We inspect sewers for towns in several countries, with our own crews and workshops, and we pay for every repair ourselves.
We ask for the design of a tethered sewer inspection crawler whose camera can be raised and turned.

1. Quantity: 200 a year.
2. Pipes: round, 300 to 600 mm bore. It must drive through the 300 mm pipe. From 400 mm up, the lens must reach the pipe's axis.
3. Access: a 600 mm opening into a chamber 1,000 mm across, where the crawler is turned from hanging to lying.
4. Mass: 25 kg at most, as crews lift it by hand.
5. Driving: 25 m/min, towing 80 N of cable drag on wet concrete, with 50 mm free under the body for silt. The driver must be able to correct its heading.
6. View: round the pipe without end, one turn within 20 s, and 120 degrees to either side of straight ahead. A 1 mm crack must show in a 600 mm pipe. The driver must also see behind when reversing.
7. Water: IP68, at 3 m for 24 hours. A leak must be reported.
8. Our reels stay. Each has 100 m of 9 mm cable with two 2.5 mm² cores, one pair for CAN and one pair for a single balanced video picture. The crawler gets 48 V and may draw 375 W; the reel can raise its own end to 60 V.
9. Recovery: a stuck crawler is hauled back by rope with 1,500 N.
10. Repairs: the camera end is changed at the roadside without tools, and a wheel with one hand tool.
11. Price: about EUR 12,000 each, without the reel.
12. The maker is a machining shop that mills and turns small batches. The budget covers one moulding tool, and two fitters do the assembly.

## Design

## What a 300 mm pipe leaves

The smallest pipe sets the outside. With 200 mm tyres and 220 mm over them, the rounded tyre shoulders span 215 by 194 mm, a diagonal of 290 mm. Tyres of 220 mm would make it 303 mm and jam. About 10 mm stays free over the tyres and 14 mm over the lamps.

Standing in the pipe, the tyres put its axis about 172 mm above their lowest line at 400 mm bore, and 283 mm at 600 mm. The lens has to cover that range.

At 21 kg the weight is 206 N. Towing 80 N needs a friction of 80 / 206 = 0.39 if every wheel drives.

## Layouts weighed

| Choice | Option | Result |
|---|---|---|
| Running gear | two driven wheels | needs a friction of 0.78: rejected |
| | tracks | more parts that wear in grit: rejected |
| | **four driven wheels** | 0.39 |
| Drives | a gearmotor across the hull on each side | 132 mm long, in a hull 126 mm wide: rejected |
| | **one lengthwise per side, driving both its wheels** | two gearmotors and two bridges, not four |
| Raising the lens | upright slide | 128 mm of stroke plus its guide, in 128 mm between deck and pipe crown: rejected |
| | single 400 mm arm | tips the head up asin(128 / 400) = 19 degrees at 600 mm bore: rejected |
| | **parallelogram** | the head stays level |

The price aim decides for one drive set per side.

## From two motors to four wheels

Each side has an 80 W, 10,700 rpm motor with a 111:1 gearhead and a 15:30 bevel pair. That gives 0.0714 x 111 x 2 x 0.68 = 10.8 N m at 48 rpm, or 30 m/min. On a flat floor, even at a friction of 1, half the weight on a 100 mm radius asks only 10.3 N m. In a 300 mm pipe the tyres wedge and can ask more, so the bridge limits the peak to 16 N m.

The bevel pair turns the front axle. A 6 mm pitch chain on 16-tooth sprockets turns the rear one. If the rear wheel took the whole 16 N m peak, the chain would pull 16 / 0.0154 = 1.04 kN, about a third of its breaking load.

The pinions run in their own bearings in a bulkhead, so the gearheads carry only torque. Four shoulder screws in reamed holes place that bulkhead.

Each stub axle has two 15 x 28 x 7 bearings, one in the tub and one in the side case. Their bores are held to a position of 0.05 mm so that they line up.

## Lift, pan and tilt

| Axis | Needed | Given | Clutch slips at |
|---|---|---|---|
| Lift, 65 degrees | 3.2 kg x 9.81 x 0.2 m = 6.3 N m, plus 0.3 for the links | 0.8 x 30 x 0.4 = 9.6 N m | 17 N m |
| Pan, endless | mostly seal friction, to be tested | 0.3 x 56/18 x 0.9 = 0.84 N m, 26 degrees/s | 1.4 N m |
| Tilt, 135 degrees each way | mostly seal friction, to be tested | 0.3 x 2 x 0.9 = 0.54 N m, 40 degrees/s | 0.9 N m |

The 200 mm links raise the lens from 155 to 325 mm. The worm's lead angle is atan(1.25 / 14.5) = 4.9 degrees; with the 370:1 gearhead and the shorted windings it holds the head without a brake. A slip clutch on each axis protects the gears from a blow. Index sensors on pan and tilt, and the lift's low limit switch, restore the zero afterwards.

Pan runs through a 12-way slip ring. Pan and tilt share one type of gearmotor, so the workshop stocks one spare.

## Keeping water out

Hull and head are each filled to 0.5 bar. Water at 3 m presses with 0.29 bar, so a small leak blows outward, and a pressure sensor in each reports it. The carrier's cable room and the lamp pods are sealed, but have neither filling nor sensor. Each needs a pair of leak electrodes, read by the upper housing's board; room for their cores in the head cable and the lamp leads has to be worked out. Flat joints have O-rings. Each axle has a double-acting lip seal, with a V-ring running on a stainless cover in front of it. Against grit, the seal tracks of axles, pan shaft and trunnions are hard-chromed, and the lift shaft is hardened.

## Pieces for a milling and turning shop

Cast hull parts would each need a tool, and there is money for one. It goes to the tyre, which can't be machined.

| Pieces | Material | Process and what it asks |
|---|---|---|
| Tub, side cases, upper housing, carrier, camera shell | aluminium 6061-T6 | milled; the tub's 50 mm deep bay has 8.5 mm corners for a stout cutter |
| Fork | aluminium 6061-T6 | turned, then milled |
| Belly plate (5 mm), seal covers | stainless 304, 316 | laser; the plate's seal groove is milled |
| Axles, pan shaft, trunnions | stainless 316 | turned, ground; track ground under size for chrome |
| Hubs, link pins, plug parts | stainless 303 | turned |
| Pinion shafts, worm | 42CrMo4 | turned, ground |
| Sprockets | 16MnCr5 | turned, milled, case-hardened |
| Lift shaft | stainless 420 | turned, hardened, ground |
| Rims; tyres | 6061-T6; natural rubber | turned; moulded onto the rim, with 25 degrees of draft in the tread for four slides |
| Chain tensioners | phosphor bronze | milled |
| Link bushes, thrust washers | acetal | turned |
| Bail | cold-drawn stainless 316 | bent, not heat-treated |

One side case fits both sides. Gearmotors, bearings, bevel gears, worm wheel, chains, belt, slip ring, cameras, LEDs and seals are bought. So is the roller for the pipe's mouth, a loose part that the model leaves out.

## Hauling it back

The rope ties to a bail of 8 mm rod, bent to a 52 mm radius. Taken as a closed ring, it sees 0.318 x 1,500 x 52 = 24.8 N m. Over 50.3 mm³ that is 490 MPa, against 650 MPa proof stress as drawn. The cable is tied to the bail, so its plug carries no pull.

## One cable, one picture

Over 100 m, 7.8 A loses 7.8 x 1.4 ohm = 11 V, so the reel stands at 59 V. One video pair means one picture, so a switch selects the front or the rear camera. Surge arrays guard the CAN pair on the drive board, where the cable's cores come in, and on both sides of the head's coupling. The head cable lies in a loose loop on the deck, long enough for full lift.

## Assembly and roadside work

1. Build the upper housing upside down with lamps, rear camera, worm drive and board, then screw it to the deck with six screws from inside and two in front.
2. Slide in the axles. Fit the bevel wheels and the motor block through the open belly.
3. Fit tensioners and chains, close the side cases, and add the seal covers.
4. Fit the cable socket and drive board, and close the belly.
5. Add carrier, links, head, sling, plug and bail, and the wheels last.

The head comes off by one fluted M72 nut, turned by hand. A dowel lines up the contacts before the thread catches. One M5 screw holds each wheel.

## Check against the brief

| Need | Verdict |
|---|---|
| 200 a year | suits milling and turning, with one mould; at about 220 working days a year, two fitters have 2 x 220 / 200 = 2.2 fitter-days for each crawler, and the first builds must be timed against that |
| 300 mm pipe | met, 10 mm free at the tightest place |
| Lens on the axis, 400 to 600 mm | met, 155 to 325 mm |
| Opening and chamber | met: 220 x 233 mm hanging; 838 mm long at worst tilt, 897 mm corner to corner |
| 25 kg | met, 21 kg estimated; to be weighed |
| 25 m/min | met, 30 |
| 80 N on wet concrete | drive met, 2 x 10.8 / 0.1 = 216 N; grip to be tested |
| 50 mm under the body | met, 65 |
| Heading | corrections only; to be tested |
| View | met: endless, 135 degrees; rear camera fitted. The 14 s a turn hold up to 0.84 N m of seal friction, which has to be measured |
| 1 mm crack | to be tested |
| IP68, 3 m, 24 h | to be tested; leak report met for hull and head, missed for carrier and lamp pods |
| Reel, 48 V, 375 W | met without the brakes, 7.8 A at the peak; as that is 374 W, the motors' peak must give way to the brakes' current. It also puts the reel at 59 of its 60 V, so a warm cable leaves the crawler slightly under 48 V; the drive board must then lower the motors' peak until the rail is back at 48 V |
| 1,500 N | met by calculation for a straight pull; the same pull upward would bend the bail, so each crawler comes with a bought roller for the pipe's mouth, which keeps the rope in line with the pipe. It bears 1.41 x 1,500 = 2.1 kN where the rope turns upward, and must be there on the first run, as a crawler sticks without warning |
| Roadside changes | met: the head's nut by hand, a wheel's screw with a 4 mm hex key |
| EUR 12,000 | not costed; two drive sets, one mould and shared parts serve it, but all parts, with brakes, electrodes and roller, have to be priced before release |

Trade-offs I accept, except where a change is named or a question stays open:

- The wheelbase of 351 mm is about twice the 179 mm track, so turning scrubs the tyres.
- The wheels have no friction brake. Shorted windings only slow them, so the crawler may creep in a steep pipe. As someone may stand in the chamber below, each drive motor needs a spring-applied brake that slips at 16 N m a side, or hauling could break the gears. The drive board ends 8 mm behind the motors and must make room; the brake's length and current have to be worked out.
- The tensioners take up 1% of chain wear, and reaching them means removing the bail, the wheels and the side case.
- The front lamps dim themselves from 45 degrees C and are out at 55, the burn limit for a ten-second touch of bare metal; dimming only above 75 would burn a hand. The pods' metal is cooler than the LEDs that heat it, so it stays under 55 too. The light left in a dry pipe has to be tested.
- A crushed cable that puts 48 V on a CAN core would burn the surge arrays, so each core has a quick 0.2 A fuse for 125 V on the drive board, ahead of them. With 30 V across an array, a dead short through even 100 m of 0.1 mm² core, 18 ohm, drives (48 - 30) / 18 = 1 A, five times the fuse's rating, and the fuse cuts it. A quick fuse is only sure to blow at about twice its rating, so a weak short can still leave 30 x 0.4 = 12 W in an array; that this starts no fire has to be tested before release. A blown fuse also stops the crawler, which must then be hauled back.
- The worm's end play and the bevel mesh are set by chosen shims, which costs fitters' time.
- Sewers can hold explosive gas, and the crawler has no explosion protection. This stays open: the buyer has to say whether crews work in such pipes and which rules apply in each country, as that would change motors, lamps and boards.

Two needs are still missed: the leak electrodes in carrier and lamp pods, and the drive motors' brakes. Neither is in the model below yet, and both hold up its release.

design.py (build123d, millimetres) builds the pieces and their assembly, and ends with product, the parts list, where each made piece names the folder of its shop programs. Its other words: bodies: what moves as one, the first standing still; joins: how the copies of a body hold; joints: a tree, each at 0 in the pose drawn; stops: copies that meet at the end of a range; loops: pins that close a linkage; couples: gears, screws, belts and cables; rolls: how it runs on the floor; cables: drawn only; order: each copy with the way it comes from, and how far; show: about six seconds of the product at work; along: threaded on before the wire is fixed; yearly: how many are made in a year; spec: the ratings, loads, sizes and flows of such a product; drives: what moves each axis; tools: tool points with their payload; tolerances: datums, sizes and fits that matter, by piece. Part 1 of 4:

FILE: design.py
"""Tethered four-wheel sewer inspection crawler with a camera lift and a pan-and-tilt head."""

import functools
import math

from build123d import *


# ---------------------------------------------------------------- sizes
# Chassis sizes: x from the centre plane, y forward from the rear face, z up from the axles.
TYRE_D, TYRE_W, RIM_D, WHEEL_X = 200, 41, 170, 69
TREAD_PITCHES, LUG, LUG_STEP, LUG_RIB = 32, 5.2, 9.75, 1
TREAD_DEPTH, TREAD_DRAFT = 3, 25  # the lugs strip from four slides
RIM_KEYS, RIM_WEB, HUB_PCD = (10, 26), 10, 44
REAR_AXLE, WHEELBASE = 47, 351
FRONT_AXLE = REAR_AXLE + WHEELBASE
LENGTH = FRONT_AXLE + REAR_AXLE
TUB_X, CASE_W, TUB_END, DECK, STERN = 42, 21, 2, 30, -13
KEEL, RAKE, BELLY_T, BELLY_X = -30, 34, 5, 46
BAY_X, BAY_R, BAY_Y, CEILING = 33, 8.5, (48, 424), 20
BEVEL_BAY_Y, BEVEL_CEILING, HATCH_X, HATCH_Y = 371, 25, 12, (192, 266)
CHAIN_BAY_R, CHAIN_BAY_DEPTH = 19.5, 9.5
TIGHT = 0.02  # seats of dowels (R6)
DOWEL_SLOT = (3.04, 0.5, 5)  # a side case's second dowel sets only its height: width, room each way, depth
SEAT_POSITION = 0.05  # of the axles' bearing seats, so that those of tub and side case lie in line
GROOVES = {1: (1.3, 0.78), 1.5: (2, 1.15), 2: (2.6, 1.55)}  # O-ring cord: groove width and depth
CRUSH = 2.05  # the legs of a three-cornered groove for 1.5 mm cord
BUFFER, BUFFER_SINK = (10, 4), 1
CHROME, TRACK_UNDER = 0.04, 0.12  # a seal's track is drawn as ground, so far under size; plated, it is still 0.04 under, and a bearing slips over it
KEY_DEPTHS = {3: (1.8, 1.4), 4: (2.5, 1.8), 5: (3, 2.3)}  # DIN 6885: in the shaft and in the hub

# Wheel drive, stations along an axle from the centre plane
AXLE_BEARING, END_PLAY = (15, 28, 7), 0.1  # 6902, k5 inside and H7 outside
INNER_BEARING, OUTER_BEARING, AXLE_SEAL, HUB_X, AXLE_END = 35, 51.5, 59, 69, 97.5
SEAL_COVER, SEAL_COVER_PCD = (16.5, 44, 1.5), 35  # a V-ring for a 15 mm shaft needs a flat face from 17 to 24 across
BEVEL_MODULE, BEVEL_TEETH, BEVEL_FACE, BEVEL_SEAT, BEVEL_X = 1.5, (15, 30), 8, 14, 15
BEVEL_HUB, BEVEL_LAND = 24, (18, 0.5)  # 2.4 mm of hub lie over the keyway's corners; the land bears on the inner ring
CHAIN_PITCH, ROLLER_D, SPROCKET_TEETH, SPROCKET_W, CHAIN_X = 6, 4, 16, 8.5, 46.7  # ISO 606 04B-1
SPROCKET_R = CHAIN_PITCH / 2 / math.sin(math.pi / SPROCKET_TEETH)
CHAIN_LINKS, CHAIN_H = 134, 5  # one pitch longer than the way round both sprockets
SHOE_R, SHOE_T, SHOE_WEB, SHOE_L, SHOE_AT = 11, 9, 4.5, 62, 74  # chain tensioners; SHOE_AT is from the axle, with a new chain
SHOE_ROOM = 0.6  # under a shoe: the side case goes on with the shoe pressed down onto its screws
SHOE_Z = SHOE_R + SHOE_ROOM - CHAIN_BAY_R
GUIDE, GUIDE_Z = (14, 240, 3), 9.2  # a strip between the chain's runs carries the upper one when it is slack
GUIDE_SLOT, GUIDE_LEAD = (3.2, GUIDE[1] + 0.5, 5), 0.5  # in the tub's side: width, straight length, depth, and its lead-in; the side case shuts the strip in, free to grow
BEVEL_KEY, HUB_KEY = (5, 18, 25), (4, 25, 83)  # DIN 6885: width, length, station; under 90 MPa at the peak torque
HUB_SEAT, SPROCKET_HEX, WHEEL_SCREW = 12, 16, 5

# Pinion, stations from the gearhead's face. At the peak torque the teeth put 1.6 kN on the front bearing and 0.7 kN on the rear one, and only torque on the gearhead.
MOTOR_X, MOTOR_Y, MOTOR_PCD, MOTOR_PILOT, DRIVE_MOTOR = 16.25, 336, 26, 18, (50, 72, 10)  # gearhead, motor and encoder
MOTOR_SHAFT, MOTOR_KEY = (8, 18.5), (3, 14, 10.5)  # the key is DIN 6885's size for shafts of 8 to 10
MOTOR_PLATE_T, BULKHEAD_T, RING_SHOULDER = 5, 27.5, 23
BULKHEAD_Y = MOTOR_Y + MOTOR_PLATE_T
BULKHEAD_Z = CEILING - 0.2  # clear of the ceiling, so that only its fitted screws place it
QUILL_BEARING, PINION_BEARING, PINION_SEAT = (17, 26, 5), (10, 26, 8), 23  # 6803 and 6000, H7 outside
PINION_JOURNALS = QUILL_BEARING[0] + 0.012, PINION_BEARING[0] + 0.01  # m5, for a hollow shaft and a heavy load
QUILL_END, QUILL_BORE, QUILL_FLOOR, QUILL_KEYWAY = 3, 8.03, 19.5, (5.2, 18)  # the keyway's flanks end so far from the axis, and at that station
PINION_BORE, PINION_FLAT, PINION_SHIM, PINION_END, PINION_SCREW = 8, 3.5, 0.5, 45.5, 27.5  # the set screw's station is from the cones' apex
PINION_STOP = PINION_SEAT + PINION_BEARING[2]
SHOULDER, SHOULDER_SINK = (5, 8), 4.2  # the bulkhead's fitted screws: diameter and length of the shoulder

# Rear end
SOCKET_Z, FLANGE, FLANGE_HOLES, BOSS_D, BOSS_L = 9, (58, 39, 4), (48.5, 27.5), 38, 14
PLUG_D, PLUG_NUT_D, PLUG_L, TETHER_D = 25, 26, 57, 9
BAIL_X, BAIL_Z, BAIL_D, BAIL_REACH, SLEEVE_D, SLEEVE_L = 52, 9.5, 8, 138, 10, 18
BAIL_CLAMP_Y = 11
BAIL_SOCKET, BAIL_SCREW_Y, BAIL_CLAMP_L = 14, 7, 16
PLUG_SEAT, PLUG_COLLAR, PLUG_FACE, SLEEVE_FLATS = 5, 12, -1, (22, 33, 42)  # stations from the tub's face; spanner size, from and to
TETHER_PINS, HEAD_PINS = [1.6, 1, 1] * 2, [1] * 12  # the thick ones carry the supply

# Upper housing
HOUSING_X, HOUSING_Y, ROOF, EAVES, ROOF_X = 48.5, (2, 300), 86.5, 78, 33.5
BROW, FOOT = (5, 75), (2, 36)  # set-back and height of the slopes on the rear face
FLUTES, FLUTE_STEP, FLUTE_W, FLUTE_END = 5, 11.5, 4, 198
LAMP_X, LAMP_Z, LAMP_D, PORT_D = 27, 54.5, 24, 20
LAMP_STEP, LAMP_FLOOR, STAR_T, LAMP_LEAD = 12.4, 16, 1.6, 8  # seats of the reflector and the LED; the leads' hole, off the axis
WINDOW_PITCH, WINDOW_THREAD = 0.75, 3.4  # the rear windows' threads, M24 x 0.75 and M20 x 0.75
WINDOW_CORE = 0.65  # their core holes lie so far under size, within 6H and wider than the O-rings
WINDOW_LEAD = (20, 5.1, 0.5)  # the O-rings' lead-in (ISO 3601-2): degrees, the depth at which it meets the bore, and that edge's radius
LOFT_Y, LOFT_TOP, LEDGE_X, LEDGE_Z = (24, 284), 81, 19.5, 58
BOARD_CEILING, BOARD_CEILING_END = 76, 136  # the lamp board hangs from it
POST_X, POST_Y, POST_D, POST_H, POST_HEAD, POST_PIN = 27, 291, 13, 27, 11, 20
SLING_D, EYE_NECK, EYE_L = 9, 9, 22  # the eye's neck keeps its ferrule clear of the post's cheeks, however it swings
HEAD_GLAND, TOE = (18, 49), (10, 6)  # the toe is a ledge on the front face: length and height

# Lift: y and z of the pivots on the housing
UPPER_PIVOT, LOWER_PIVOT, LINK_L, LINK_W, LINK_T, LINK_X, LINK_ANGLE = (228, 61), (246, 41), 200, 16, 7, 51, 5
LIFT_RANGE, LIFT_SHAFT_D, LIFT_SQUARE, PIN_D, PIN_SINK = 65, 12, 8, 8, 2.5
WORM_MODULE, WORM_D, WHEEL_TEETH, WORM_BEARING, WORM_SPAN = 1.25, 14.5, 30, (10, 22, 6), 19  # bearing 6900
WORM_LEAD, WORM_RISE = math.pi * WORM_MODULE, (WORM_D + WORM_MODULE * WHEEL_TEETH) / 2
WORM_THREAD, BRACKET_X, BRACKET_Z, MAGNET_R = 9, 18.5, (-14, 13.5), 12.5
WORM_SHIM = (16, 22, 0.5)  # DIN 988, between the motor plate and the rear bearing's outer ring
BRACKET_BACK = WORM_SPAN + WORM_BEARING[2] + WORM_SHIM[2]
LIMIT_LEAD = 2.5  # a limit switch feels the magnet from afar, so it stands so far past the magnet's last place
WHEEL_W, WHEEL_HUB, WHEEL_PIN = 10, (-8, 15), 10  # along the lift shaft
WHEEL_RING = (19.2, 1.2, 1.5)  # snap ring SW 20: groove, thickness, radial width
# Slip clutches are tolerance rings in a groove: the groove's diameter, the wheel's bore, and the width
LIFT_CLUTCH, PAN_CLUTCH, TILT_CLUTCH = (18.5, 20, 8), (23.5, 25, 6), (13.5, 15, 5)
LINK_RUN, LINK_RISE = LINK_L * math.cos(math.radians(LINK_ANGLE)), LINK_L * math.sin(math.radians(LINK_ANGLE))

# Carrier and lamps: the origin is on the head's axis, in the carrier's front face
HEAD_Y, HEAD_Z, CARRIER_L, CARRIER_R = 458, 55, 40, 34
CARRIER_PINS = [(y + LINK_RUN - HEAD_Y, z + LINK_RISE - HEAD_Z) for y, z in (UPPER_PIVOT, LOWER_PIVOT)]
CARRIER_Z, EAR_X, EAR_Z = (-22, 18), 38, 30.5
SADDLE_L, SADDLE_Z, WING_X, WING_Z = 20, (9.5, 18.5), (20, 42, 58), (32.5, 38.5)
SADDLE_LEG, SADDLE_HEEL, SADDLE_ROWS, POD_SCREW_ROOM = (11, 24), -16, (9, -9), 11
POD_X, POD_FLAT, POD_D, POD_CAP_D, POD_BEZEL_D, POD_L = 48, 16, 35, 30, 46, 52
LEAD_GLANDS, CARRIER_GLAND_Z = (7, 24.2), -5
POD_FLOOR, POD_LED_T, POD_LEAD_R = 34, 2, 10
POD_BEZEL_MOUTH = 36.4  # short of the body's shoulder, so that the bezel seats a window of any thickness

# Head: stations along the pan axis from the carrier's face
HEAD_D, NUT_D, NUT_FLUTES, COUPLING_D, COUPLING_FACE = 86, 80, 12, 72, 13
SMALL_MOTOR = (33.5, 24, 1.5)  # gearhead of five stages, motor and encoder
BARREL_FLOOR, BARREL_END, BARREL_BORE, PAN_PLATE, PAN_BACK, PAN_BEARINGS, PAN_FRONT = 17, 112, 76, 79, 93, (98, 108), 120
BARREL_MOUTH, BARREL_STEP, BARREL_SEAL = 78, 102.5, 97  # wider than the O-ring where the screws come through
NOSE, NUT_THREAD = 7, 23  # the barrel's nose, and the mouth of the coupling's thread
PAN_BEARING, PAN_SEAL, PAN_MODULE, PAN_TEETH = (25, 37, 7), (28, 35, 4), 0.6, (18, 56)  # bearing 6805
PAN_OFFSET = PAN_MODULE * sum(PAN_TEETH) / 2
PAN_PILLARS, HEAD_BOARD, PAN_SHAFT_END, PAN_GEAR, PAN_SHAFT_BORE = 26, 67, 85, (87.5, 92, 96.7), 9
SLIP_RING_END, VENT_D, VENT_PCD = 102, 2.5, 18
SHAFT_RING, BORE_RING = (24.3, 1.2, 1.5), (38.2, 1.5, 2.3)  # snap rings SW 25 and SB 37: groove, thickness, radial width
MOTOR_BUSH, SMALL_SHAFT_L = (3, 4.5, 3), 17.5  # a bush bears the end of each head gearmotor's shaft
INDEX_SEAT, INDEX_MAGNET = 5.2, (3, 2)
FORK_BACK, TILT_AXIS, TILT_RANGE, STOP_R = 121, 195, 135, 21.5  # the stop screw's hole lies 1 mm outside the cover's O-ring groove
FORK_X, FORK_GAP, FORK_H, FORK_ROOT, BELT_SPAN = 34, 25.5, 25, 29.5, 54.5
TILT_Z = TILT_AXIS - FORK_BACK
TILT_MOTOR_Z, TILT_MOTOR_X = TILT_Z - BELT_SPAN, FORK_X - 7
WIRE_WAY_D, WIRE_WAY_Z = 5, TILT_MOTOR_Z - 10  # leads and gas pass beside the tilt gearmotor
TILT_BEARING, PULLEY_D, BELT_X, BELT_W, BELT_T = (12, 21, 5), (12.6, 26), 34.9, 6, 1.2  # bearing 6801; 3 mm pitch, 14 and 28 teeth
IDLER_BEARING, IDLER_AT, IDLER_THROW = (8, 16, 5), (5, 44), 1  # bearing 688; its eccentric sets the belt's path from 179 to 181
IDLER_NECK, IDLER_TOP, IDLER_HEX = 6.2, 7.7, 9
COVER_T, COVER_POCKET, COVER_SEAL = 12.5, 8, (15, 17.5)  # the O-ring's radii about the motor and the tilt axis
TRUNNION_NOSE, TRUNNION_FLAT, TRUNNION_SEAL, TRUNNION_LEAD = 10, (21.2, 24.2), 18.5, 11  # the lead-in's mouth is 0.5 wider than the O-ring
SHELL, SHELL_Z, CAMERA_BAY, BEZEL_T = (50, 62), (-31, 24), (36, 50, 12), 6
WINDOW_D, HEAD_LEDS = 24, [(x, y) for x in (-8.5, 8.5) for y in (-18.5, 18.5)]

# Boards: size, place along the chassis, and where their sockets stand
BOARD_T, SPACER = 1.6, 6
DRIVE_BOARD, DRIVE_BOARD_Y, DRIVE_HOLES = (58, 134), 129, (24.5, 62)
DRIVE_SOCKETS = {"tether": (0, -60), "left motor": (17, 51), "right motor": (-17, 51), "lamp board": (0, 61), "video": (16.5, -60)}
LAMP_BOARD, LAMP_BOARD_Y, LAMP_HOLES = (43, 104), 82, (17, 47.5)
LAMP_SOCKETS = {"supply": (0, 47), "head": (9, 36), "lift motor": (-11, 36), "low limit": (-15, 25), "high limit": (-15, 17),
                "right lamp": (-14, -36), "left lamp": (14, -36), "camera": (0, -36), "video": (15, 15)}
HEAD_BOARD_D, HEAD_SOCKETS = 62, {"supply": (3, -12), "pan motor": (-19, 2), "slip ring": (17, 2), "index": (25, 0)}
LED_SOCKET = (0, 17)

# Metric screws: coarse pitch, clearance hole, counterbore, and the ISO 4762 head and key
PITCH = {2: 0.4, 2.5: 0.45, 3: 0.5, 4: 0.7, 5: 0.8, 6: 1}
CLEARANCE = {2: 2.2, 2.5: 2.7, 3: 3.4, 4: 4.5, 5: 5.5, 6: 6.6}
COUNTERBORE = {2: 4.2, 2.5: 5, 3: 6, 4: 7.5}
CAP_HEAD = {2: 3.8, 2.5: 4.5, 3: 5.5, 4: 7, 5: 8.5, 6: 10}
HEX_KEY = {2: 1.5, 2.5: 2, 3: 2.5, 4: 3, 5: 4, 6: 5}
WAYS = {"+X": (1, 0, 0), "-X": (-1, 0, 0), "+Y": (0, 1, 0), "-Y": (0, -1, 0), "+Z": (0, 0, 1), "-Z": (0, 0, -1)}
SIDES = (1, -1)  # right, left


# ---------------------------------------------------------------- places
def on(way, level, spots):
    """Places on a face that looks along way; spots are the other two coordinates, in the order x, y, z."""
    k = "XYZ".index(way[1])
    return [Location(Plane((*spot[:k], level, *spot[k:]), z_dir=WAYS[way])) for spot in spots]


def both(level, spots):
    """The same places on the right and the left face."""
    return on("+X", level, spots) + on("-X", -level, spots)


def polar(radius, angle):
    return radius * math.cos(math.radians(angle)), radius * math.sin(math.radians(angle))


def ring_of(count, diameter, start=0):
    return [polar(diameter / 2, start + 360 * k / count) for k in range(count)]


def corners(u, v):
    return [(a * u, b * v) for a in SIDES for b in SIDES]


def within(frames, places):
    return [frame * place for frame in frames for place in places]


def up(z):
    return Pos(0, 0, z)


def frame_at(origin, z_dir, x_dir):
    return Location(Plane(origin, x_dir=x_dir, z_dir=z_dir))


HERE, FLIP = Location(), Rot(180, 0, 0)
BODY = up(TYRE_D / 2)
CASES = [Pos(s * TUB_X, LENGTH / 2, 0) * Rot(0, 0, 90 - 90 * s) for s in SIDES]
FRONT_AXLES = [frame_at((0, FRONT_AXLE, 0), (s, 0, 0), (0, 0, -1)) for s in SIDES]
REAR_AXLES = [Pos(0, -WHEELBASE, 0) * axle * Rot(0, 0, 180 / SPROCKET_TEETH) for axle in FRONT_AXLES]
AXLES = FRONT_AXLES + REAR_AXLES
SEAL_COVERS = [frame_at((CASE_W, s * WHEELBASE / 2, 0), (1, 0, 0), (0, 0, 1)) for s in SIDES]
APEXES = [frame_at((s * MOTOR_X, FRONT_AXLE, 0), (0, -1, 0), (s, 0, 0)) for s in SIDES]
MOTORS = [frame_at((s * MOTOR_X, MOTOR_Y, 0), (0, 1, 0), (s, 0, 0)) for s in SIDES]
SOCKET = frame_at((0, TUB_END, SOCKET_Z), (0, -1, 0), (1, 0, 0))
SHELL_KEY = Pos(10.1, 0, PLUG_SEAT)  # it clocks the plug before the sleeve's thread or the contacts meet, and takes the tether's twist
LAMPS = [frame_at((s * LAMP_X, HOUSING_Y[0], LAMP_Z), (0, -1, 0), (-s, 0, 0)) for s in SIDES]
PORT = on("-Y", HOUSING_Y[0], [(0, LAMP_Z)])[0]
POSTS = [Pos(s * POST_X, POST_Y, ROOF) for s in SIDES]
VALVE = Pos(-24, 322, DECK)
BUFFERS = on("+Z", DECK, [(s * 25, 430) for s in SIDES])  # the folded carrier rests on them
LIFT_SHAFT = frame_at((0, *LOWER_PIVOT), (1, 0, 0), (0, 1, 0))
BRACKET = Pos(0, LOWER_PIVOT[0], LOWER_PIVOT[1] + WORM_RISE)
WORM = BRACKET * frame_at((0, 0, 0), (0, 1, 0), (0, 0, -1))
LIFT_PLATE = frame_at((0, -BRACKET_BACK - 4, 0), (0, 1, 0), (-1, 0, 0))
UPPER_LINKS, LOWER_LINKS = ([frame_at((s * LINK_X, *pivot), (s, 0, 0), (0, *polar(1, LINK_ANGLE))) for s in SIDES] for pivot in (UPPER_PIVOT, LOWER_PIVOT))
LINK_EYES = UPPER_LINKS + within(UPPER_LINKS + LOWER_LINKS, [Pos(LINK_L, 0, 0)])
CARRIER = Pos(0, HEAD_Y, HEAD_Z)
ALONG = frame_at((0, 0, 0), (0, 1, 0), (-1, 0, 0))  # z forward, y up
PODS = [Pos(s * POD_X, -CARRIER_L - SADDLE_L - 2, WING_Z[1] + POD_FLAT) * ALONG for s in SIDES]
HEAD = CARRIER * ALONG
POD_LEAD = frame_at((0, POD_LEAD_R, POD_FLOOR), (0, POD_LEAD_R, POD_FLOOR - 6), (1, 0, 0))  # from beside the LED's die to the gland
HEAD_VALVE = Pos(0, -15, NOSE) * FLIP
PAN_INDEX = Pos(-9.5, 0, 0)
VENTS = ring_of(2, VENT_PCD, 90)
PAN_MOTOR = Pos(0, PAN_OFFSET, PAN_PLATE)
FORK = HEAD * up(FORK_BACK) * Rot(0, 0, 180)  # x to the right
CAMERA = FORK * up(TILT_Z)
CHEEKS = [frame_at((0, 0, TILT_Z), (s, 0, 0), (0, -1, 0)) for s in SIDES]
TILT_MOTOR = frame_at((TILT_MOTOR_X, 0, TILT_MOTOR_Z), (1, 0, 0), (0, -1, 0))
IDLER = frame_at((FORK_X, *IDLER_AT), (1, 0, 0), (0, 0, -1))
TILT_INDEX = frame_at((0, 0, -15), (-1, 0, 0), (0, 1, 0))  # from the tilt axis, in the left cheek and the shell
FORK_CONNECTOR = frame_at((-FORK_X, 0, 43), (-1, 0, 0), (0, 1, 0))
COVERS = [Rot(0, 0, 90 - 90 * s) * Pos(FORK_X, 0, 0) for s in SIDES]
SLEEVES = [frame_at((s * BAIL_X, 0, BAIL_Z), (0, -1, 0), (s, 0, 0)) for s in SIDES]
TIES = [Pos(0, BAIL_X - BAIL_REACH, BAIL_Z) * Rot(0, 0, angle) * Pos(BAIL_X, 0, 0) for angle in (-6, -72)]
CHAINS = [frame_at((s * CHAIN_X, REAR_AXLE, 0), (1, 0, 0), (0, 1, 0)) for s in SIDES]
SHOES = [frame_at((s * TUB_X, y + e * SHOE_AT, SHOE_Z), (s, 0, 0), (0, e, 0)) for s in SIDES for y, e in ((REAR_AXLE, 1), (FRONT_AXLE, -1))]
GLANDS = on("+Y", HOUSING_Y[1], [HEAD_GLAND]) + within([CARRIER], on("-Y", -CARRIER_L, [(0, CARRIER_GLAND_Z)]))
LEAD_ENDS = within([CARRIER], on("-Y", -CARRIER_L, [(s * LEAD_GLANDS[0], LEAD_GLANDS[1]) for s in SIDES]) + within(PODS, [Rot(180, 0, 0)]))
DRIVE_BOARD_AT = Pos(0, DRIVE_BOARD_Y, CEILING - SPACER) * Rot(0, 180, 0)
LAMP_BOARD_AT = Pos(0, LAMP_BOARD_Y, BOARD_CEILING - SPACER) * Rot(0, 180, 0)
HEAD_BOARD_AT = up(HEAD_BOARD) * Rot(0, 180, 0)

# Screws: each place is the face under a head, in the frame of the piece that it holds
CASE_SCREWS = on("+X", 15, [(s * y, z) for y in (32, 97, 161) for s in SIDES for z in (-25.7, 25.7)] + [(s * 205, -6) for s in SIDES])
CASE_DOWELS = on("+X", 0, [(s * 195, 24) for s in SIDES])
BAIL_SCREWS = on("+X", CASE_W - 4, [(s * (BAIL_SCREW_Y - LENGTH / 2), BAIL_Z) for s in SIDES])
BAIL_CLAMPS = on("+Z", BAIL_Z + BAIL_D / 2 + BAIL_CLAMP_L, [(BAIL_X - TUB_X, s * (BAIL_CLAMP_Y - LENGTH / 2)) for s in SIDES])
SEAL_COVER_SCREWS = on("+Z", SEAL_COVER[2], ring_of(3, SEAL_COVER_PCD))
BELLY_SCREWS = on("-Z", KEEL - BELLY_T, [(s * 38.6, y) for y in (92, 156, 221, 286, 350, 410) for s in SIDES] + [(s * 20, y) for y in (41.5, 431) for s in SIDES])
BULKHEAD_SCREWS = both(TUB_X - SHOULDER_SINK, [(BULKHEAD_Y + BULKHEAD_T / 2, s * 15) for s in SIDES])
SHOE_SCREWS = on("+Z", SHOE_WEB, [(2, 0), (22, 0)])
MOTOR_SCREWS = on("+Z", 1.8, ring_of(4, MOTOR_PCD, 45))
MOTOR_PLATE_SCREWS = on("-Y", MOTOR_Y, corners(29.5, 16.5))
MOTOR_PLATE_DOWELS = on("-Y", BULKHEAD_Y, [(0, s * 15) for s in SIDES])
HUB_SCREWS = on("+Z", RIM_WEB + 5, ring_of(5, HUB_PCD, 36))
SOCKET_SCREWS = on("+Z", FLANGE[2], corners(FLANGE_HOLES[0] / 2, FLANGE_HOLES[1] / 2))
HOUSING_SCREWS = on("-Z", CEILING, [(s * 28.5, y) for y in (56, 130, 205) for s in SIDES])
TOE_SCREWS = on("+Z", DECK + TOE[1], [(s * 37.5, HOUSING_Y[1] + TOE[0] / 2) for s in SIDES])
DRIVE_SCREWS = on("+Z", BOARD_T, corners(*DRIVE_HOLES))
LAMP_SCREWS = on("+Z", BOARD_T, corners(*LAMP_HOLES))
BRACKET_SCREWS = on("-Z", BRACKET_Z[0], corners(26.5, 15))
LIFT_PLATE_SCREWS = on("-Z", 0, [(s * 15.2, 0) for s in SIDES])
LIFT_MOTOR_SCREWS = on("+Z", 1.8, ring_of(3, 20, 90))
LIMITS = [Pos(WHEEL_HUB[0] - 1, s * (polar(MAGNET_R, 90 - LIFT_RANGE / 2)[0] + LIMIT_LEAD), BRACKET_Z[0]) for s in SIDES]
LIMIT_SCREW = on("-Z", -4.5, [(-7.5, 0)])
LIMIT_MAGNET = on("-Z", WHEEL_HUB[0], [polar(MAGNET_R, 90 - LIFT_RANGE / 2)])
SADDLE_SCREWS = on("-Y", -CARRIER_L - SADDLE_L + 4, [(s * sum(SADDLE_LEG) / 2, z) for z in SADDLE_ROWS for s in SIDES])
POD_SCREWS = on("-Y", WING_Z[0] - WING_Z[1] - POD_FLAT, [(0, 2 + SADDLE_L / 2 + s * 4.8) for s in SIDES])
POD_LED_SCREWS = on("+Z", POD_FLOOR + POD_LED_T, ring_of(2, 27))
HEAD_SOCKET_SCREWS = on("+Z", 7, corners(22.5, 13))
DOWEL = Pos(-16, 0, NOSE)  # it enters with the head 12.5 mm out; the coupling's thread catches at 10 and the contacts at 3.5
BARREL_SCREWS = [Rot(0, 0, 45 + 90 * k) * on("+X", HEAD_D / 2 - 0.2, [(0, BARREL_END - 5.5)])[0] for k in range(4)]
PILLARS = ring_of(3, 2 * PAN_PILLARS, 30)
SLIP_RING_SCREWS = on("-Z", PAN_PLATE - 2, ring_of(3, 18.5, 30))
SMALL_MOTOR_HOLES = [(0, s * 6.5) for s in SIDES]
PAN_MOTOR_SCREWS = on("+Z", 1.8, [(v, u) for u, v in SMALL_MOTOR_HOLES])
TILT_MOTOR_SCREWS = on("+Z", 4.8, SMALL_MOTOR_HOLES)
PULLEY_SCREW = on("+X", 4.25, [(0, BELT_W / 2)])
IDLER_SCREW = on("+Z", IDLER_TOP, [(IDLER_THROW, 0)])
FORK_SCREWS = on("-Z", 0, ring_of(4, 47, 45))
COVER_SCREWS = on("+X", 2.2, [(s * 20.5, z) for z in (7, 44, 80) for s in SIDES])
TRUNNION_SCREWS = on("-Y", -10.8, [(s * (TRUNNION_FLAT[0] + 1.4), 0) for s in SIDES])
STOP_SCREW = on("-X", 0.5 - FORK_X, [(0, TILT_Z + STOP_R)])
BEZEL_SCREWS = on("+Z", SHELL_Z[1] + 3.3, corners(20.2, 27.2))
CAMERA_SCREWS = on("+Z", SHELL_Z[0] + 8.5, [(0, s * 20) for s in SIDES])
LED_BOARD_SCREWS = on("-Z", SHELL_Z[1] - BOARD_T, [(s * 14.7, s * 8.5) for s in SIDES])


# ---------------------------------------------------------------- sketches and features
def chamfered(points):
    """Corner points; a third figure breaks that corner by so much."""
    out = []
    for k, (u, v, *size) in enumerate(points):
        for other in (points[k - 1], points[(k + 1) % len(points)]) if size else ():
            share = size[0] / math.dist((u, v), other[:2])
            out.append((u + (other[0] - u) * share, v + (other[1] - v) * share))
        out += [] if size else [(u, v)]
    return out


def polygon(plane, *points):
    return plane * Face(Wire.make_polygon(chamfered(points)))


def half_section(*points):
    """Half the section of a round piece, from (diameter, z) or (diameter, z, chamfer)."""
    return polygon(Plane.XZ, *[(d / 2, *rest) for d, *rest in points])


def symmetric(*points):
    """A right half, from the bottom up, and its mirror image."""
    return [*points, *[(-u, *rest) for u, *rest in reversed(points)]]


def rounded(plane, u, v, radius):
    """A rectangle from u[0] to u[1] and v[0] to v[1], with round corners."""
    face = Face(Wire.make_polygon([(u[0], v[0]), (u[1], v[0]), (u[1], v[1]), (u[0], v[1])]))
    return plane * face.fillet_2d(radius, face.vertices())


def racetrack(plane, a, b, radius_a, radius_b=None):
    """The outline round two circles."""
    radius_b = radius_b or radius_a
    way = math.degrees(math.atan2(b[1] - a[1], b[0] - a[0]))
    side = math.degrees(math.acos((radius_a - radius_b) / math.dist(a, b)))
    at_a = [Vector(*a) + Vector(*polar(radius_a, way + t)) for t in (side, 180, -side)]
    at_b = [Vector(*b) + Vector(*polar(radius_b, way + t)) for t in (-side, 0, side)]
    return plane * Face(Wire([Edge.make_three_point_arc(*at_a), Edge.make_line(at_a[2], at_b[0]), Edge.make_three_point_arc(*at_b), Edge.make_line(at_b[2], at_a[0])]))


def hexagon(z, across):
    return polygon(Plane.XY.offset(z), *ring_of(6, across / math.cos(math.radians(30))))


def disc(plane, diameter, centre=(0, 0)):
    return plane * Face(Wire.make_circle(diameter / 2)).moved(Pos(*centre))


def pocket(face, way, depth):
    extrude(face, amount=depth, dir=WAYS[way], mode=Mode.SUBTRACT)


def seal_groove(path, way, cord):
    """An O-ring groove along path(grow), an outline that is grown by so much all round."""
    width, depth = GROOVES[cord]
    pocket(Face(path(width / 2).outer_wire(), [path(-width / 2).outer_wire()]), way, depth)


def holes(places, *steps):
    """A round hole at each place, from (diameter, depth) steps."""
    points = [(0, -steps[0][1]), *[(d, -depth) for d, depth in steps]] + ([(0, -steps[-1][1])] if steps[-1][0] else [])
    tool = Solid.revolve(half_section(*points), 360, Axis.Z)
    add([tool.moved(place) for place in places], mode=Mode.SUBTRACT)


def plain(d, depth, start=0):
    return (d, start), (d, start + depth)


def drilled(d, depth, start=0):
    return *plain(d, depth, start), (0, start + depth + 0.3 * d)


def seat(d, depth, start=0, lead=0.5):
    return (d + 2 * lead, start), (d, start + lead), (d, start + depth)


def tapped(d, depth, start=0):
    """A blind thread, with two pitches of core hole under it."""
    return *plain(d, depth, start), *drilled(d - PITCH[d], 2 * PITCH[d], start + depth)


def counterbored(d, sink, grip):
    return *plain(COUNTERBORE[d], sink, -sink), *plain(CLEARANCE[d], grip)


def countersunk(d, grip, above=0):
    """For an ISO 10642 head."""
    return (2.24 * d + 2 * above, -above), (CLEARANCE[d], (2.24 * d - CLEARANCE[d]) / 2), (CLEARANCE[d], grip)


def keyseat(key, shaft_d):
    """A DIN 6885 keyseat on the +x side of a shaft."""
    width, length, station = key
    reach = (length - width) / 2
    pocket(racetrack(Plane.YZ.offset(shaft_d / 2 - KEY_DEPTHS[width][0]), (0, station - reach), (0, station + reach), width / 2), "+X", width)


def keyway_top(width, bore):
    return bore / 2 + KEY_DEPTHS[width][1]


def keyway(width, bore, z0, z1):
    """The broached keyway for that key, on the +x side of a bore."""
    top = keyway_top(width, bore)
    pocket(polygon(Plane.XY.offset(z0), (0, -width / 2), (top, -width / 2), (top, width / 2), (0, width / 2)), "+Z", z1 - z0)


def flat(at, z0, z1):
    """A flat on the +x side of a shaft."""
    pocket(polygon(Plane.XY.offset(z0), (at, -10), (at + 10, -10), (at + 10, 10), (at, 10)), "+Z", z1 - z0)


def d_bore(d, at, z0, z1):
    """A bore with a flat on its +x side."""
    half = math.sqrt(d * d / 4 - at * at)
    edges = [Edge.make_three_point_arc((at, half), (-d / 2, 0), (at, -half)), Edge.make_line((at, -half), (at, half))]
    pocket(Plane.XY.offset(z0) * Face(Wire(edges)), "+Z", z1 - z0)


def lug_notch(bore, z, way):
    """On the +x side of a bore, for the lug that clocks a connector insert."""
    pocket(racetrack(Plane.XY.offset(z), (0, 0), (bore / 2, 0), 1), way, 2)


def grooved(d, floor, z0, z1):
    """The corners of a groove in a half section."""
    return (d, z0), (floor, z0), (floor, z1), (d, z1)


def clutch_seat(clutch, middle):
    """The groove of a tolerance ring; the lands on both sides centre the wheel."""
    floor, bore, width = clutch
    return grooved(bore - 0.04, floor, middle - width / 2, middle + width / 2)


def flank(module, teeth, backlash):
    """Radius and half angle of a 20 degree involute tooth, from root to tip."""
    pitch = module * teeth / 2
    base, root = pitch * math.cos(math.radians(20)), pitch - 1.25 * module
    involute = lambda r: math.tan(math.acos(base / r)) - math.acos(base / r)
    half = lambda r: math.degrees((math.pi * module / 2 - backlash) / 2 / pitch + involute(pitch) - involute(max(r, base)))
    start = max(base, root)
    return [(r, half(r)) for r in [root] * (root < base) + [start + (pitch + module - start) * (k / 4) ** 1.5 for k in range(5)]]


def gear_outline(plane, module, teeth, backlash):
    """Spur teeth, the first on +x."""
    side, edges = flank(module, teeth, backlash), []
    for k in range(teeth):
        a, step = 360 * k / teeth, 360 / teeth
        rise, fall = [polar(r, a - h) for r, h in side], [polar(r, a + h) for r, h in reversed(side)]
        edges += [Edge.make_line(*rise[:2]), Edge.make_line(*fall[-2:])] if len(side) > 5 else []
        edges += [Edge.make_spline([Vector(p) for p in points]) for points in (rise[-5:], fall[:5])]
        edges += [Edge.make_three_point_arc(rise[-1], polar(side[-1][0], a), fall[0])]
        edges += [Edge.make_three_point_arc(fall[-1], polar(side[0][0], a + step / 2), polar(side[0][0], a + step - side[0][1]))]
    return plane * Face(Wire(edges))


# The paths of the O-rings
def belly_path(grow=0):
    g = 1.9 + grow
    return rounded(Plane.XY.offset(KEEL), (-BAY_X - g, BAY_X + g), (BAY_Y[0] - g, BAY_Y[1] + g), BAY_R + g)


def case_path(grow=0):
    return racetrack(Plane.YZ, (-WHEELBASE / 2, 0), (WHEELBASE / 2, 0), CHAIN_BAY_R + 2.25 + grow)


def housing_path(grow=0):
    g = 4.5 + grow
    return rounded(Plane.XY.offset(DECK), (-BAY_X - g, BAY_X + g), (LOFT_Y[0] - g, LOFT_Y[1] + g), BAY_R + g)


def cover_path(grow=0):
    return racetrack(Plane.YZ, (0, TILT_MOTOR_Z), (0, TILT_Z), *[radius + grow for radius in COVER_SEAL])


def bezel_path(grow=0):
    u, v, g = CAMERA_BAY[0] / 2, CAMERA_BAY[1] / 2, 2 + grow
    return rounded(Plane.XY.offset(SHELL_Z[1]), (-u - g, u + g), (-v - g, v + g), CAMERA_BAY[2] + g)


# ---------------------------------------------------------------- chassis
def guide_slot(side, grow=0):
    """The outline of the chain guide's slot in that side of the tub"""
    width, length, _ = GUIDE_SLOT
    return racetrack(Plane.YZ.offset(side * TUB_X), *[((LENGTH - s * length) / 2, GUIDE_Z + width / 2) for s in SIDES], width / 2 + grow)


def dowel_slot(grow=0):
    """The outline of the slot for a side case's second dowel"""
    (width, room, _), (_, y, z) = DOWEL_SLOT, CASE_DOWELS[1].position
    return racetrack(Plane.YZ, (y - room, z), (y + room, z), width / 2 + grow)


def make_chassis():
    """The tub: open from below, with the deck in one piece."""
    rake = (STERN - KEEL) / RAKE
    with BuildPart() as tub:
        side = polygon(Plane.YZ, (TUB_END, DECK), (TUB_END, STERN - rake * TUB_END), (RAKE, KEEL), (LENGTH - TUB_END, KEEL), (LENGTH - TUB_END, DECK))
        extrude(side, amount=TUB_X, both=True)
        pocket(rounded(Plane.XY.offset(CEILING), (-BAY_X, BAY_X), BAY_Y, BAY_R), "-Z", CEILING - KEEL)
        pocket(rounded(Plane.XY.offset(CEILING), (-BAY_X, BAY_X), (BEVEL_BAY_Y, BAY_Y[1]), BAY_R), "+Z", BEVEL_CEILING - CEILING)
        pocket(rounded(Plane.XY.offset(CEILING), (-HATCH_X, HATCH_X), HATCH_Y, BAY_R), "+Z", DECK - CEILING)
        for side, way in zip(SIDES, ("-X", "+X")):
            pocket(guide_slot(side), way, GUIDE_SLOT[2])
            chamfer(tub.edges(Select.LAST).group_by(Axis((0, 0, 0), WAYS[way]))[0], GUIDE_LEAD)
        bearing = seat(*AXLE_BEARING[1:])
        holes(within(FRONT_AXLES, [up(TUB_X)]), *bearing, *plain(BEVEL_HUB + 1, 3, AXLE_BEARING[2]))
        holes(within(REAR_AXLES, [up(TUB_X)]), *bearing, *plain(22, 0.8, AXLE_BEARING[2]))
        holes([SOCKET], *seat(22, 8, lead=1), *plain(16, BAY_Y[0], 8))
        holes(within([SOCKET], SOCKET_SCREWS), *tapped(3, 7, FLANGE[2]))
        holes(within(CASES, CASE_SCREWS), *tapped(3, 6, 15))
        holes(within(CASES, CASE_DOWELS), *drilled(3 - TIGHT, 6.5))
        holes(BELLY_SCREWS, *tapped(3, 6, BELLY_T))
        holes(BULKHEAD_SCREWS, *plain(9.5, SHOULDER_SINK, -SHOULDER_SINK), *plain(SHOULDER[0], TUB_X - BAY_X - SHOULDER_SINK))
        holes(within(SHOES, SHOE_SCREWS), *plain(6, TUB_X - BAY_X, SHOE_WEB))  # M6
        holes(HOUSING_SCREWS, *plain(CLEARANCE[4], DECK - CEILING))
        holes(within([DRIVE_BOARD_AT], DRIVE_SCREWS), *tapped(3, 6, BOARD_T + SPACER))
        holes(TOE_SCREWS, *tapped(4, 7.5, TOE[1]))
        holes(BUFFERS, *plain(BUFFER[0] + 0.5, BUFFER_SINK))
        holes([VALVE], *plain(8, DECK - CEILING))  # M8 x 1
    return tub.part


def make_side_case():
    """Covers the chain and carries the outer bearings; the same piece on both sides."""
    half = LENGTH / 2
    with BuildPart() as case:
        extrude(polygon(Plane.YZ, *symmetric((half - RAKE, KEEL), (half, STERN), (half, DECK, 1))), amount=CASE_W, dir=WAYS["+X"])
        chamfer(case.faces().sort_by(Axis.X)[-1].edges(), 1)
        pocket(racetrack(Plane.YZ, (-WHEELBASE / 2, 0), (WHEELBASE / 2, 0), CHAIN_BAY_R), "+X", CHAIN_BAY_DEPTH)
        seal_groove(case_path, "+X", 2)
        axles = [(s * WHEELBASE / 2, 0) for s in SIDES]
        holes(on("-X", CHAIN_BAY_DEPTH, axles), *seat(AXLE_BEARING[1], AXLE_BEARING[2] + END_PLAY))
        holes(on("+X", CASE_W, axles), *seat(24, 5))  # lip seal 15 x 24 x 4
        holes(CASE_SCREWS, *counterbored(3, CASE_W - 15, 15))
        holes([CASE_DOWELS[0] * FLIP], *drilled(3.02, 5))
        pocket(dowel_slot(), "+X", DOWEL_SLOT[2])
        sleeves = [(BAIL_X - TUB_X, BAIL_Z)]
        holes(on("-Y", -half, sleeves) + on("+Y", half, sleeves), *seat(BAIL_D + 0.1, BAIL_SOCKET + 1), (0, BAIL_SOCKET + 1 + 0.3 * (BAIL_D + 0.1)))
        holes(BAIL_SCREWS, *counterbored(4, 4, 7), *plain(4, CASE_W - 11, 7))  # M4 beyond the rod
        holes(BAIL_CLAMPS, *plain(6, BAIL_CLAMP_L + 4, -1))  # M6
        holes(within(SEAL_COVERS, SEAL_COVER_SCREWS), *tapped(3, 5.5, SEAL_COVER[2]))
    return case.part


def make_seal_cover():
    """Cold-rolled sheet that the V-ring's lip runs on; it keeps the lip seal in, and the grease between the two"""
    bore, outside, thick = SEAL_COVER
    with BuildPart() as cover:
        extrude(disc(Plane.XY, outside), amount=thick, dir=WAYS["+Z"])
        holes([up(thick)], *plain(bore, thick))
        holes(SEAL_COVER_SCREWS, *plain(CLEARANCE[3], thick))
    return cover.part


def make_belly_plate():
    """The tub's lid, and its skid"""
    with BuildPart() as plate:
        extrude(rounded(Plane.XY.offset(KEEL), (-BELLY_X, BELLY_X), (RAKE + 1, LENGTH - 4), 6), amount=BELLY_T, dir=WAYS["-Z"])
        seal_groove(belly_path, "-Z", 1.5)
        holes(BELLY_SCREWS, *countersunk(3, BELLY_T))
    return plate.part


def bulkhead_outline(y, play):
    return polygon(Plane.XZ.offset(-y), *symmetric((BAY_X - play, -BULKHEAD_Z, 1), (BAY_X - play, BULKHEAD_Z, 1)))


def make_bulkhead():
    """Each pinion's two bearings lie in one bore. Four shoulder screws in reamed holes place it and take the tooth forces in shear"""
    play, depth = 0.05, PINION_STOP + END_PLAY - MOTOR_PLATE_T
    with BuildPart() as block:
        extrude(bulkhead_outline(BULKHEAD_Y, play), amount=BULKHEAD_T, dir=WAYS["+Y"])
        holes(within(MOTORS, [up(MOTOR_PLATE_T) * FLIP]), *seat(PINION_BEARING[1], depth), *plain(RING_SHOULDER, BULKHEAD_T - depth, depth))
        holes(MOTOR_PLATE_SCREWS, *tapped(3, 6, MOTOR_PLATE_T))
        holes(MOTOR_PLATE_DOWELS, *drilled(3 - TIGHT, 6.5))
        edge = TUB_X - SHOULDER_SINK - BAY_X + play
        holes(BULKHEAD_SCREWS, *seat(SHOULDER[0], 3.7, edge, lead=0.3), *tapped(4, 8, edge + 3.7))
    return block.part


def make_drive_motor_plate():
    """Dowelled to the bulkhead, it centres both gearmotors by their pilots and shuts the pinions' bearings in"""
    with BuildPart() as plate:
        extrude(bulkhead_outline(MOTOR_Y, 0.2), amount=MOTOR_PLATE_T, dir=WAYS["+Y"])
        holes(within(MOTORS, [FLIP]), *seat(MOTOR_PILOT, MOTOR_PLATE_T, lead=0.3))
        holes(within(MOTORS, [up(MOTOR_PLATE_T)]), *plain(RING_SHOULDER, 0.5))
        holes(within(MOTORS, MOTOR_SCREWS), *counterbored(3, MOTOR_PLATE_T - 1.8, 1.8))
        holes(MOTOR_PLATE_SCREWS, *plain(CLEARANCE[3], MOTOR_PLATE_T))
        holes(within(MOTOR_PLATE_DOWELS, [FLIP]), *seat(3.02, MOTOR_PLATE_T, lead=0.3))
    return plate.part

def make_pinion_shaft():
    """Runs in two bearings of its own. The gearhead's keyed shaft slides into its hollow end; the blind keyway is milled from that end, and has a round root"""
    (quill, journal), nose, collar = PINION_JOURNALS, PINION_BORE - 0.02, MOTOR_PLATE_T + QUILL_BEARING[2]
    with BuildPart() as shaft:
        revolve(half_section((0, QUILL_END), (quill, QUILL_END, 0.5), (quill, collar), (19.5, collar), (19.5, PINION_SEAT - 1), (14, PINION_SEAT - 1), (14, PINION_SEAT),
                             (journal, PINION_SEAT), (journal, PINION_STOP - 0.5, 0.3), (nose, PINION_STOP - 0.5), (nose, PINION_END, 0.5), (0, PINION_END)), Axis.Z)
        holes([up(QUILL_END) * FLIP], *seat(QUILL_BORE, QUILL_FLOOR - QUILL_END), (0, QUILL_FLOOR - QUILL_END + 0.3 * QUILL_BORE))
        pocket(racetrack(Plane.XY, (0, 0), (QUILL_KEYWAY[0], 0), MOTOR_KEY[0] / 2), "+Z", QUILL_KEYWAY[1])
        flat(PINION_FLAT - 0.02, PINION_STOP + PINION_SHIM - 0.2, PINION_END)
    return shaft.part


def make_chain_tensioner():
    """A greased shoe that lifts the lower run. Slid toward their sprockets, the two of a side take up 8 mm, 1% of the chain"""
    slot = lambda z, radius: racetrack(Plane.XY.offset(z), (0, 0), (SHOE_L, 0), radius)
    with BuildPart() as shoe:
        extrude(slot(0, SHOE_R), amount=SHOE_T, dir=WAYS["+Z"])
        pocket(slot(SHOE_WEB, 5.75), "+Z", SHOE_T - SHOE_WEB)
        pocket(slot(0, CLEARANCE[6] / 2), "+Z", SHOE_WEB)
    return shoe.part


# ---------------------------------------------------------------- wheels
def axle(inner_end):
    """A stub axle, with a hexagon for its sprocket; z runs outward from the crawler's centre plane"""
    d, track, seat_end = AXLE_BEARING[0] + 0.008, AXLE_BEARING[0] - TRACK_UNDER, OUTER_BEARING + AXLE_BEARING[2]
    with BuildPart() as shaft:
        revolve(half_section(*inner_end, (d, INNER_BEARING, 0.3), (d, TUB_X), (19, TUB_X), (19, OUTER_BEARING), (d, OUTER_BEARING), (d, seat_end), (track, seat_end),
                             (track, HUB_X, 0.5), (HUB_SEAT - 0.02, HUB_X), (HUB_SEAT - 0.02, AXLE_END, 0.5), (0, AXLE_END)), Axis.Z)
        with BuildSketch(Plane.XY.offset(TUB_X)):
            Circle(10)
            RegularPolygon((SPROCKET_HEX - 0.06) / 2, 6, major_radius=False, mode=Mode.SUBTRACT)
        extrude(amount=SPROCKET_W, mode=Mode.SUBTRACT)
        holes([up(AXLE_END)], *tapped(WHEEL_SCREW, 12))
        keyseat(HUB_KEY, HUB_SEAT)
    return shaft.part


def make_rear_axle():
    return axle([(0, INNER_BEARING)])


def make_front_axle():
    """Longer inside, for the bevel wheel and its DIN 6799 clip"""
    d, end, groove = BEVEL_SEAT - 0.02, BEVEL_X - 4, BEVEL_X - 1.35
    with BuildPart() as shaft:
        add(axle([(0, end), (d, end, 0.5), (d, groove), (12, groove), (12, BEVEL_X), (d, BEVEL_X), (d, INNER_BEARING)]))
        keyseat(BEVEL_KEY, BEVEL_SEAT)
    return shaft.part


def make_sprocket():
    """For ISO 606 04B-1 chain"""
    seat_r, tip_r, step, middle = ROLLER_D / 2 + 0.05, SPROCKET_R + 1.5, 360 / SPROCKET_TEETH, CHAIN_X - TUB_X
    roller = lambda k: Vector(*polar(SPROCKET_R, k * step))
    with BuildPart() as sprocket:
        revolve(half_section((SPROCKET_HEX - 0.2, 0, 0.5), (19.5, 0), (19.5, 0.5), (22, 0.5), (22, middle - 1.3), (2 * tip_r, middle - 1.3, 0.4), (2 * tip_r, middle + 1.3, 0.4),
                             (22, middle + 1.3), (22, SPROCKET_W, 0.3), (SPROCKET_HEX - 0.2, SPROCKET_W, 0.5)), Axis.Z)
        arc = [roller(1) + (roller(0) - roller(1)).normalized().rotate(Axis.Z, t) * (CHAIN_PITCH - seat_r) for t in (0, 22, 44)]
        other = [Vector(p.X, -p.Y) for p in arc]
        gap = Face(Wire([Edge.make_three_point_arc(*arc), Edge.make_line(arc[2], other[2]), Edge.make_three_point_arc(*other),
                         Edge.make_three_point_arc(other[0], (SPROCKET_R - seat_r, 0), arc[0])]))
        pocket([gap.moved(Rot(0, 0, k * step)) for k in range(SPROCKET_TEETH)], "+Z", SPROCKET_W)
        pocket(hexagon(0, SPROCKET_HEX), "+Z", SPROCKET_W)
    return sprocket.part


def make_wheel_hub():
    """z is 0 in the wheel's inner face."""
    nose, end = HUB_X - WHEEL_X, AXLE_END + 0.5 - WHEEL_X
    with BuildPart() as hub:
        revolve(half_section((HUB_SEAT, nose, 0.3), (23.97, nose, 0.5), (23.97, RIM_WEB), (58, RIM_WEB, 0.5), (58, RIM_WEB + 5, 1), (24, RIM_WEB + 5),
                             (24, end, 1), (HUB_SEAT, end, 0.3)), Axis.Z)
        holes(HUB_SCREWS, *plain(CLEARANCE[5], 5))
        keyway(HUB_KEY[0], HUB_SEAT, nose, end)
    return hub.part


def rim_bed():
    """The face that the rubber is bonded to, with two keying grooves"""
    return [(RIM_D, 0), *[p for z in RIM_KEYS for p in ((RIM_D, z), (RIM_D - 4, z), (RIM_D - 4, z + 5), (RIM_D, z + 5))], (RIM_D, TYRE_W)]


def make_rim():
    with BuildPart() as rim:
        revolve(half_section((24, 2, 0.5), (138, 2), (142, 0), *rim_bed(), (158, TYRE_W, 1.5), (158, RIM_WEB, 4), (24, RIM_WEB, 0.5)), Axis.Z)
        holes(HUB_SCREWS, *plain(5, RIM_WEB, 5))  # M5
    return rim.part


def tread_groove(hand, flip):
    """Half a zigzag groove, between two rows of diamond lugs."""
    row, levels = math.pi * TYRE_D / TREAD_PITCHES / 4, []
    for depth in (-0.5, TREAD_DEPTH):
        lean = depth * math.tan(math.radians(TREAD_DRAFT))
        rib, lug, edge = LUG_RIB / 2 + lean, LUG + lean * math.sqrt(2), TYRE_W / 2 + 1
        foot = lug - rib
        low = [(rib, rib), (LUG_STEP - foot, rib), (LUG_STEP, lug), (LUG_STEP + foot, rib), (edge, rib)]
        high = [(edge, lug), (2 * LUG_STEP, lug), (2 * LUG_STEP - foot, rib), (foot, rib), (rib, lug - rib)]
        points = [(u, v - row) for u, v in low] + [(u, row - v) for u, v in high]
        levels.append(Wire.make_polygon([(TYRE_D / 2 - depth, flip * v, TYRE_W / 2 + hand * u) for u, v in points]))
    return Solid.make_loft(levels, ruled=True)


def plain_tyre():
    r, mid = TYRE_D / 2, TYRE_W / 2
    with BuildPart() as tyre:
        with BuildSketch(Plane.XZ):
            with BuildLine():
                Polyline((r - 7, 0), *[(d / 2, z) for d, z in rim_bed()], (r - 7, TYRE_W))
                crown = ThreePointArc((r - 1.2, mid - 14), (r, mid), (r - 1.2, mid + 14))
                TangentArc(crown @ 0, (r - 7, 0), tangent=-(crown % 0))
                TangentArc(crown @ 1, (r - 7, TYRE_W), tangent=crown % 1)
            make_face()
        revolve(axis=Axis.Z)
    return tyre.part


def tread():
    grooves = {flip: [tread_groove(hand, flip) for hand in SIDES] for flip in SIDES}
    return [groove.moved(Rot(0, 0, (k + 0.5) * 180 / TREAD_PITCHES)) for k in range(2 * TREAD_PITCHES) for groove in grooves[SIDES[k % 2]]]


def make_tyre():
    with BuildPart() as tyre:
        add(plain_tyre())
        add(tread(), mode=Mode.SUBTRACT, clean=False)
    return tyre.part


# ---------------------------------------------------------------- tether plug and bail
def make_tether_socket():
    """z points to the rear, from the tub's face."""
    width, height, thick = FLANGE
    top, (groove, depth) = thick + BOSS_L, GROOVES[1.5]
    with BuildPart() as socket:
        revolve(half_section((16, -7, 0.3), (21.95, -7, 0.5), (21.95, -5), (22 - 2 * depth, -5), (22 - 2 * depth, -5 + groove), (21.95, -5 + groove), (21.95, 0),
                             (69, 0), (69, thick), (BOSS_D, thick), (BOSS_D, top, 1), (24, top, 0.5), (24, 8), (24.5, 8), (24.5, PLUG_SEAT), (16, PLUG_SEAT, 0.5)), Axis.Z)  # M24 x 1.5
        extrude(rounded(Plane.XY.offset(-7), (-width / 2, width / 2), (-height / 2, height / 2), 4), amount=top + 7, dir=WAYS["+Z"], mode=Mode.INTERSECT)
        holes(SOCKET_SCREWS, *plain(CLEARANCE[3], thick))
        holes([SHELL_KEY], *drilled(2 - TIGHT, 4))
        lug_notch(16, -7, "+Z")
    return socket.part


def make_plug_body():
    """The keyway in its collar, and the shoulder and notch for its insert"""
    groove, depth = GROOVES[1.5]
    with BuildPart() as body:
        revolve(half_section((11, PLUG_FACE), (15.95, PLUG_FACE, 0.5), *grooved(15.95, 16 - 2 * depth, 1, 1 + groove), (15.95, PLUG_SEAT), (21.5, PLUG_SEAT, 0.3), (21.5, PLUG_COLLAR),
                             (18, PLUG_COLLAR), *grooved(18, 16.6, 42, 44), (18, PLUG_L - 3, 0.8), (14, PLUG_L - 3, 0.3), (14, 44), (10, 44), (10, 9), (11, 9)), Axis.Z)  # M18 x 1
        pocket(polygon(Plane.YZ.offset(9), *symmetric((1.05, PLUG_SEAT), (1.05, PLUG_COLLAR))), "+X", 2)
        lug_notch(11, PLUG_FACE, "+Z")
    return body.part


def make_plug_sleeve():
    """Screws into the socket and presses the plug's collar home."""
    across, start, end = SLEEVE_FLATS
    with BuildPart() as sleeve:
        revolve(half_section((18.2, PLUG_COLLAR, 0.3), (24, PLUG_COLLAR, 0.8), (24, 18), (22, 18), (22, 20.5), (PLUG_D, 20.5, 0.5), (PLUG_D, 43.5, 0.5), (18.2, 43.5, 0.3)), Axis.Z)  # M24 x 1.5
        with Locations([(s * (across / 2 + 2), 0, (start + end) / 2) for s in SIDES]):
            Box(4, PLUG_D, end - start, mode=Mode.SUBTRACT)
    return sleeve.part


def make_plug_nut():
    """Squeezes the rubber ring onto the tether."""
    with BuildPart() as nut:
        revolve(half_section((18, 44.5, 0.3), (PLUG_NUT_D, 44.5, 0.5), (PLUG_NUT_D, PLUG_L - 1, 1.5), (17, PLUG_L - 1), (17, PLUG_L + 1, 0.5), (TETHER_D + 0.5, PLUG_L + 1, 0.5),
                             (TETHER_D + 0.5, PLUG_L - 3), (18.3, PLUG_L - 3), (18.3, PLUG_L - 5), (18, PLUG_L - 5)), Axis.Z)  # M18 x 1
        holes(on("+Z", PLUG_L, ring_of(6, PLUG_NUT_D + 5)), *plain(8, 8))
    return nut.part


def bail_holes():
    return on("+X", BAIL_X + BAIL_D / 2, [(BAIL_SCREW_Y - BAIL_SOCKET, 0)]) + on("-X", -BAIL_X - BAIL_D / 2, [(BAIL_SCREW_Y - BAIL_SOCKET, 0)])


def make_bail():
    """The origin lies between the rod's ends. Cold-drawn rod of 650 MPa proof stress, bent as drawn and not heat-treated."""
    straight = BAIL_REACH - BAIL_X + BAIL_SOCKET
    with BuildPart() as bail:
        with BuildLine() as path:
            Line((BAIL_X, 0), (BAIL_X, -straight))
            ThreePointArc((BAIL_X, -straight), (0, -straight - BAIL_X), (-BAIL_X, -straight))
            Line((-BAIL_X, -straight), (-BAIL_X, 0))
        sweep(disc(Plane.XZ, BAIL_D, (BAIL_X, 0)), path.line)
        holes(bail_holes(), *plain(4.2, BAIL_D))
    return bail.part


def make_bail_sleeve():
    """Sets the rod's depth, so that its cross hole meets the screw."""
    with BuildPart() as sleeve:
        revolve(half_section((BAIL_D + 0.1, 0), (SLEEVE_D, 0), (SLEEVE_D, SLEEVE_L, 0.3), (BAIL_D + 0.1, SLEEVE_L)), Axis.Z)
    return sleeve.part
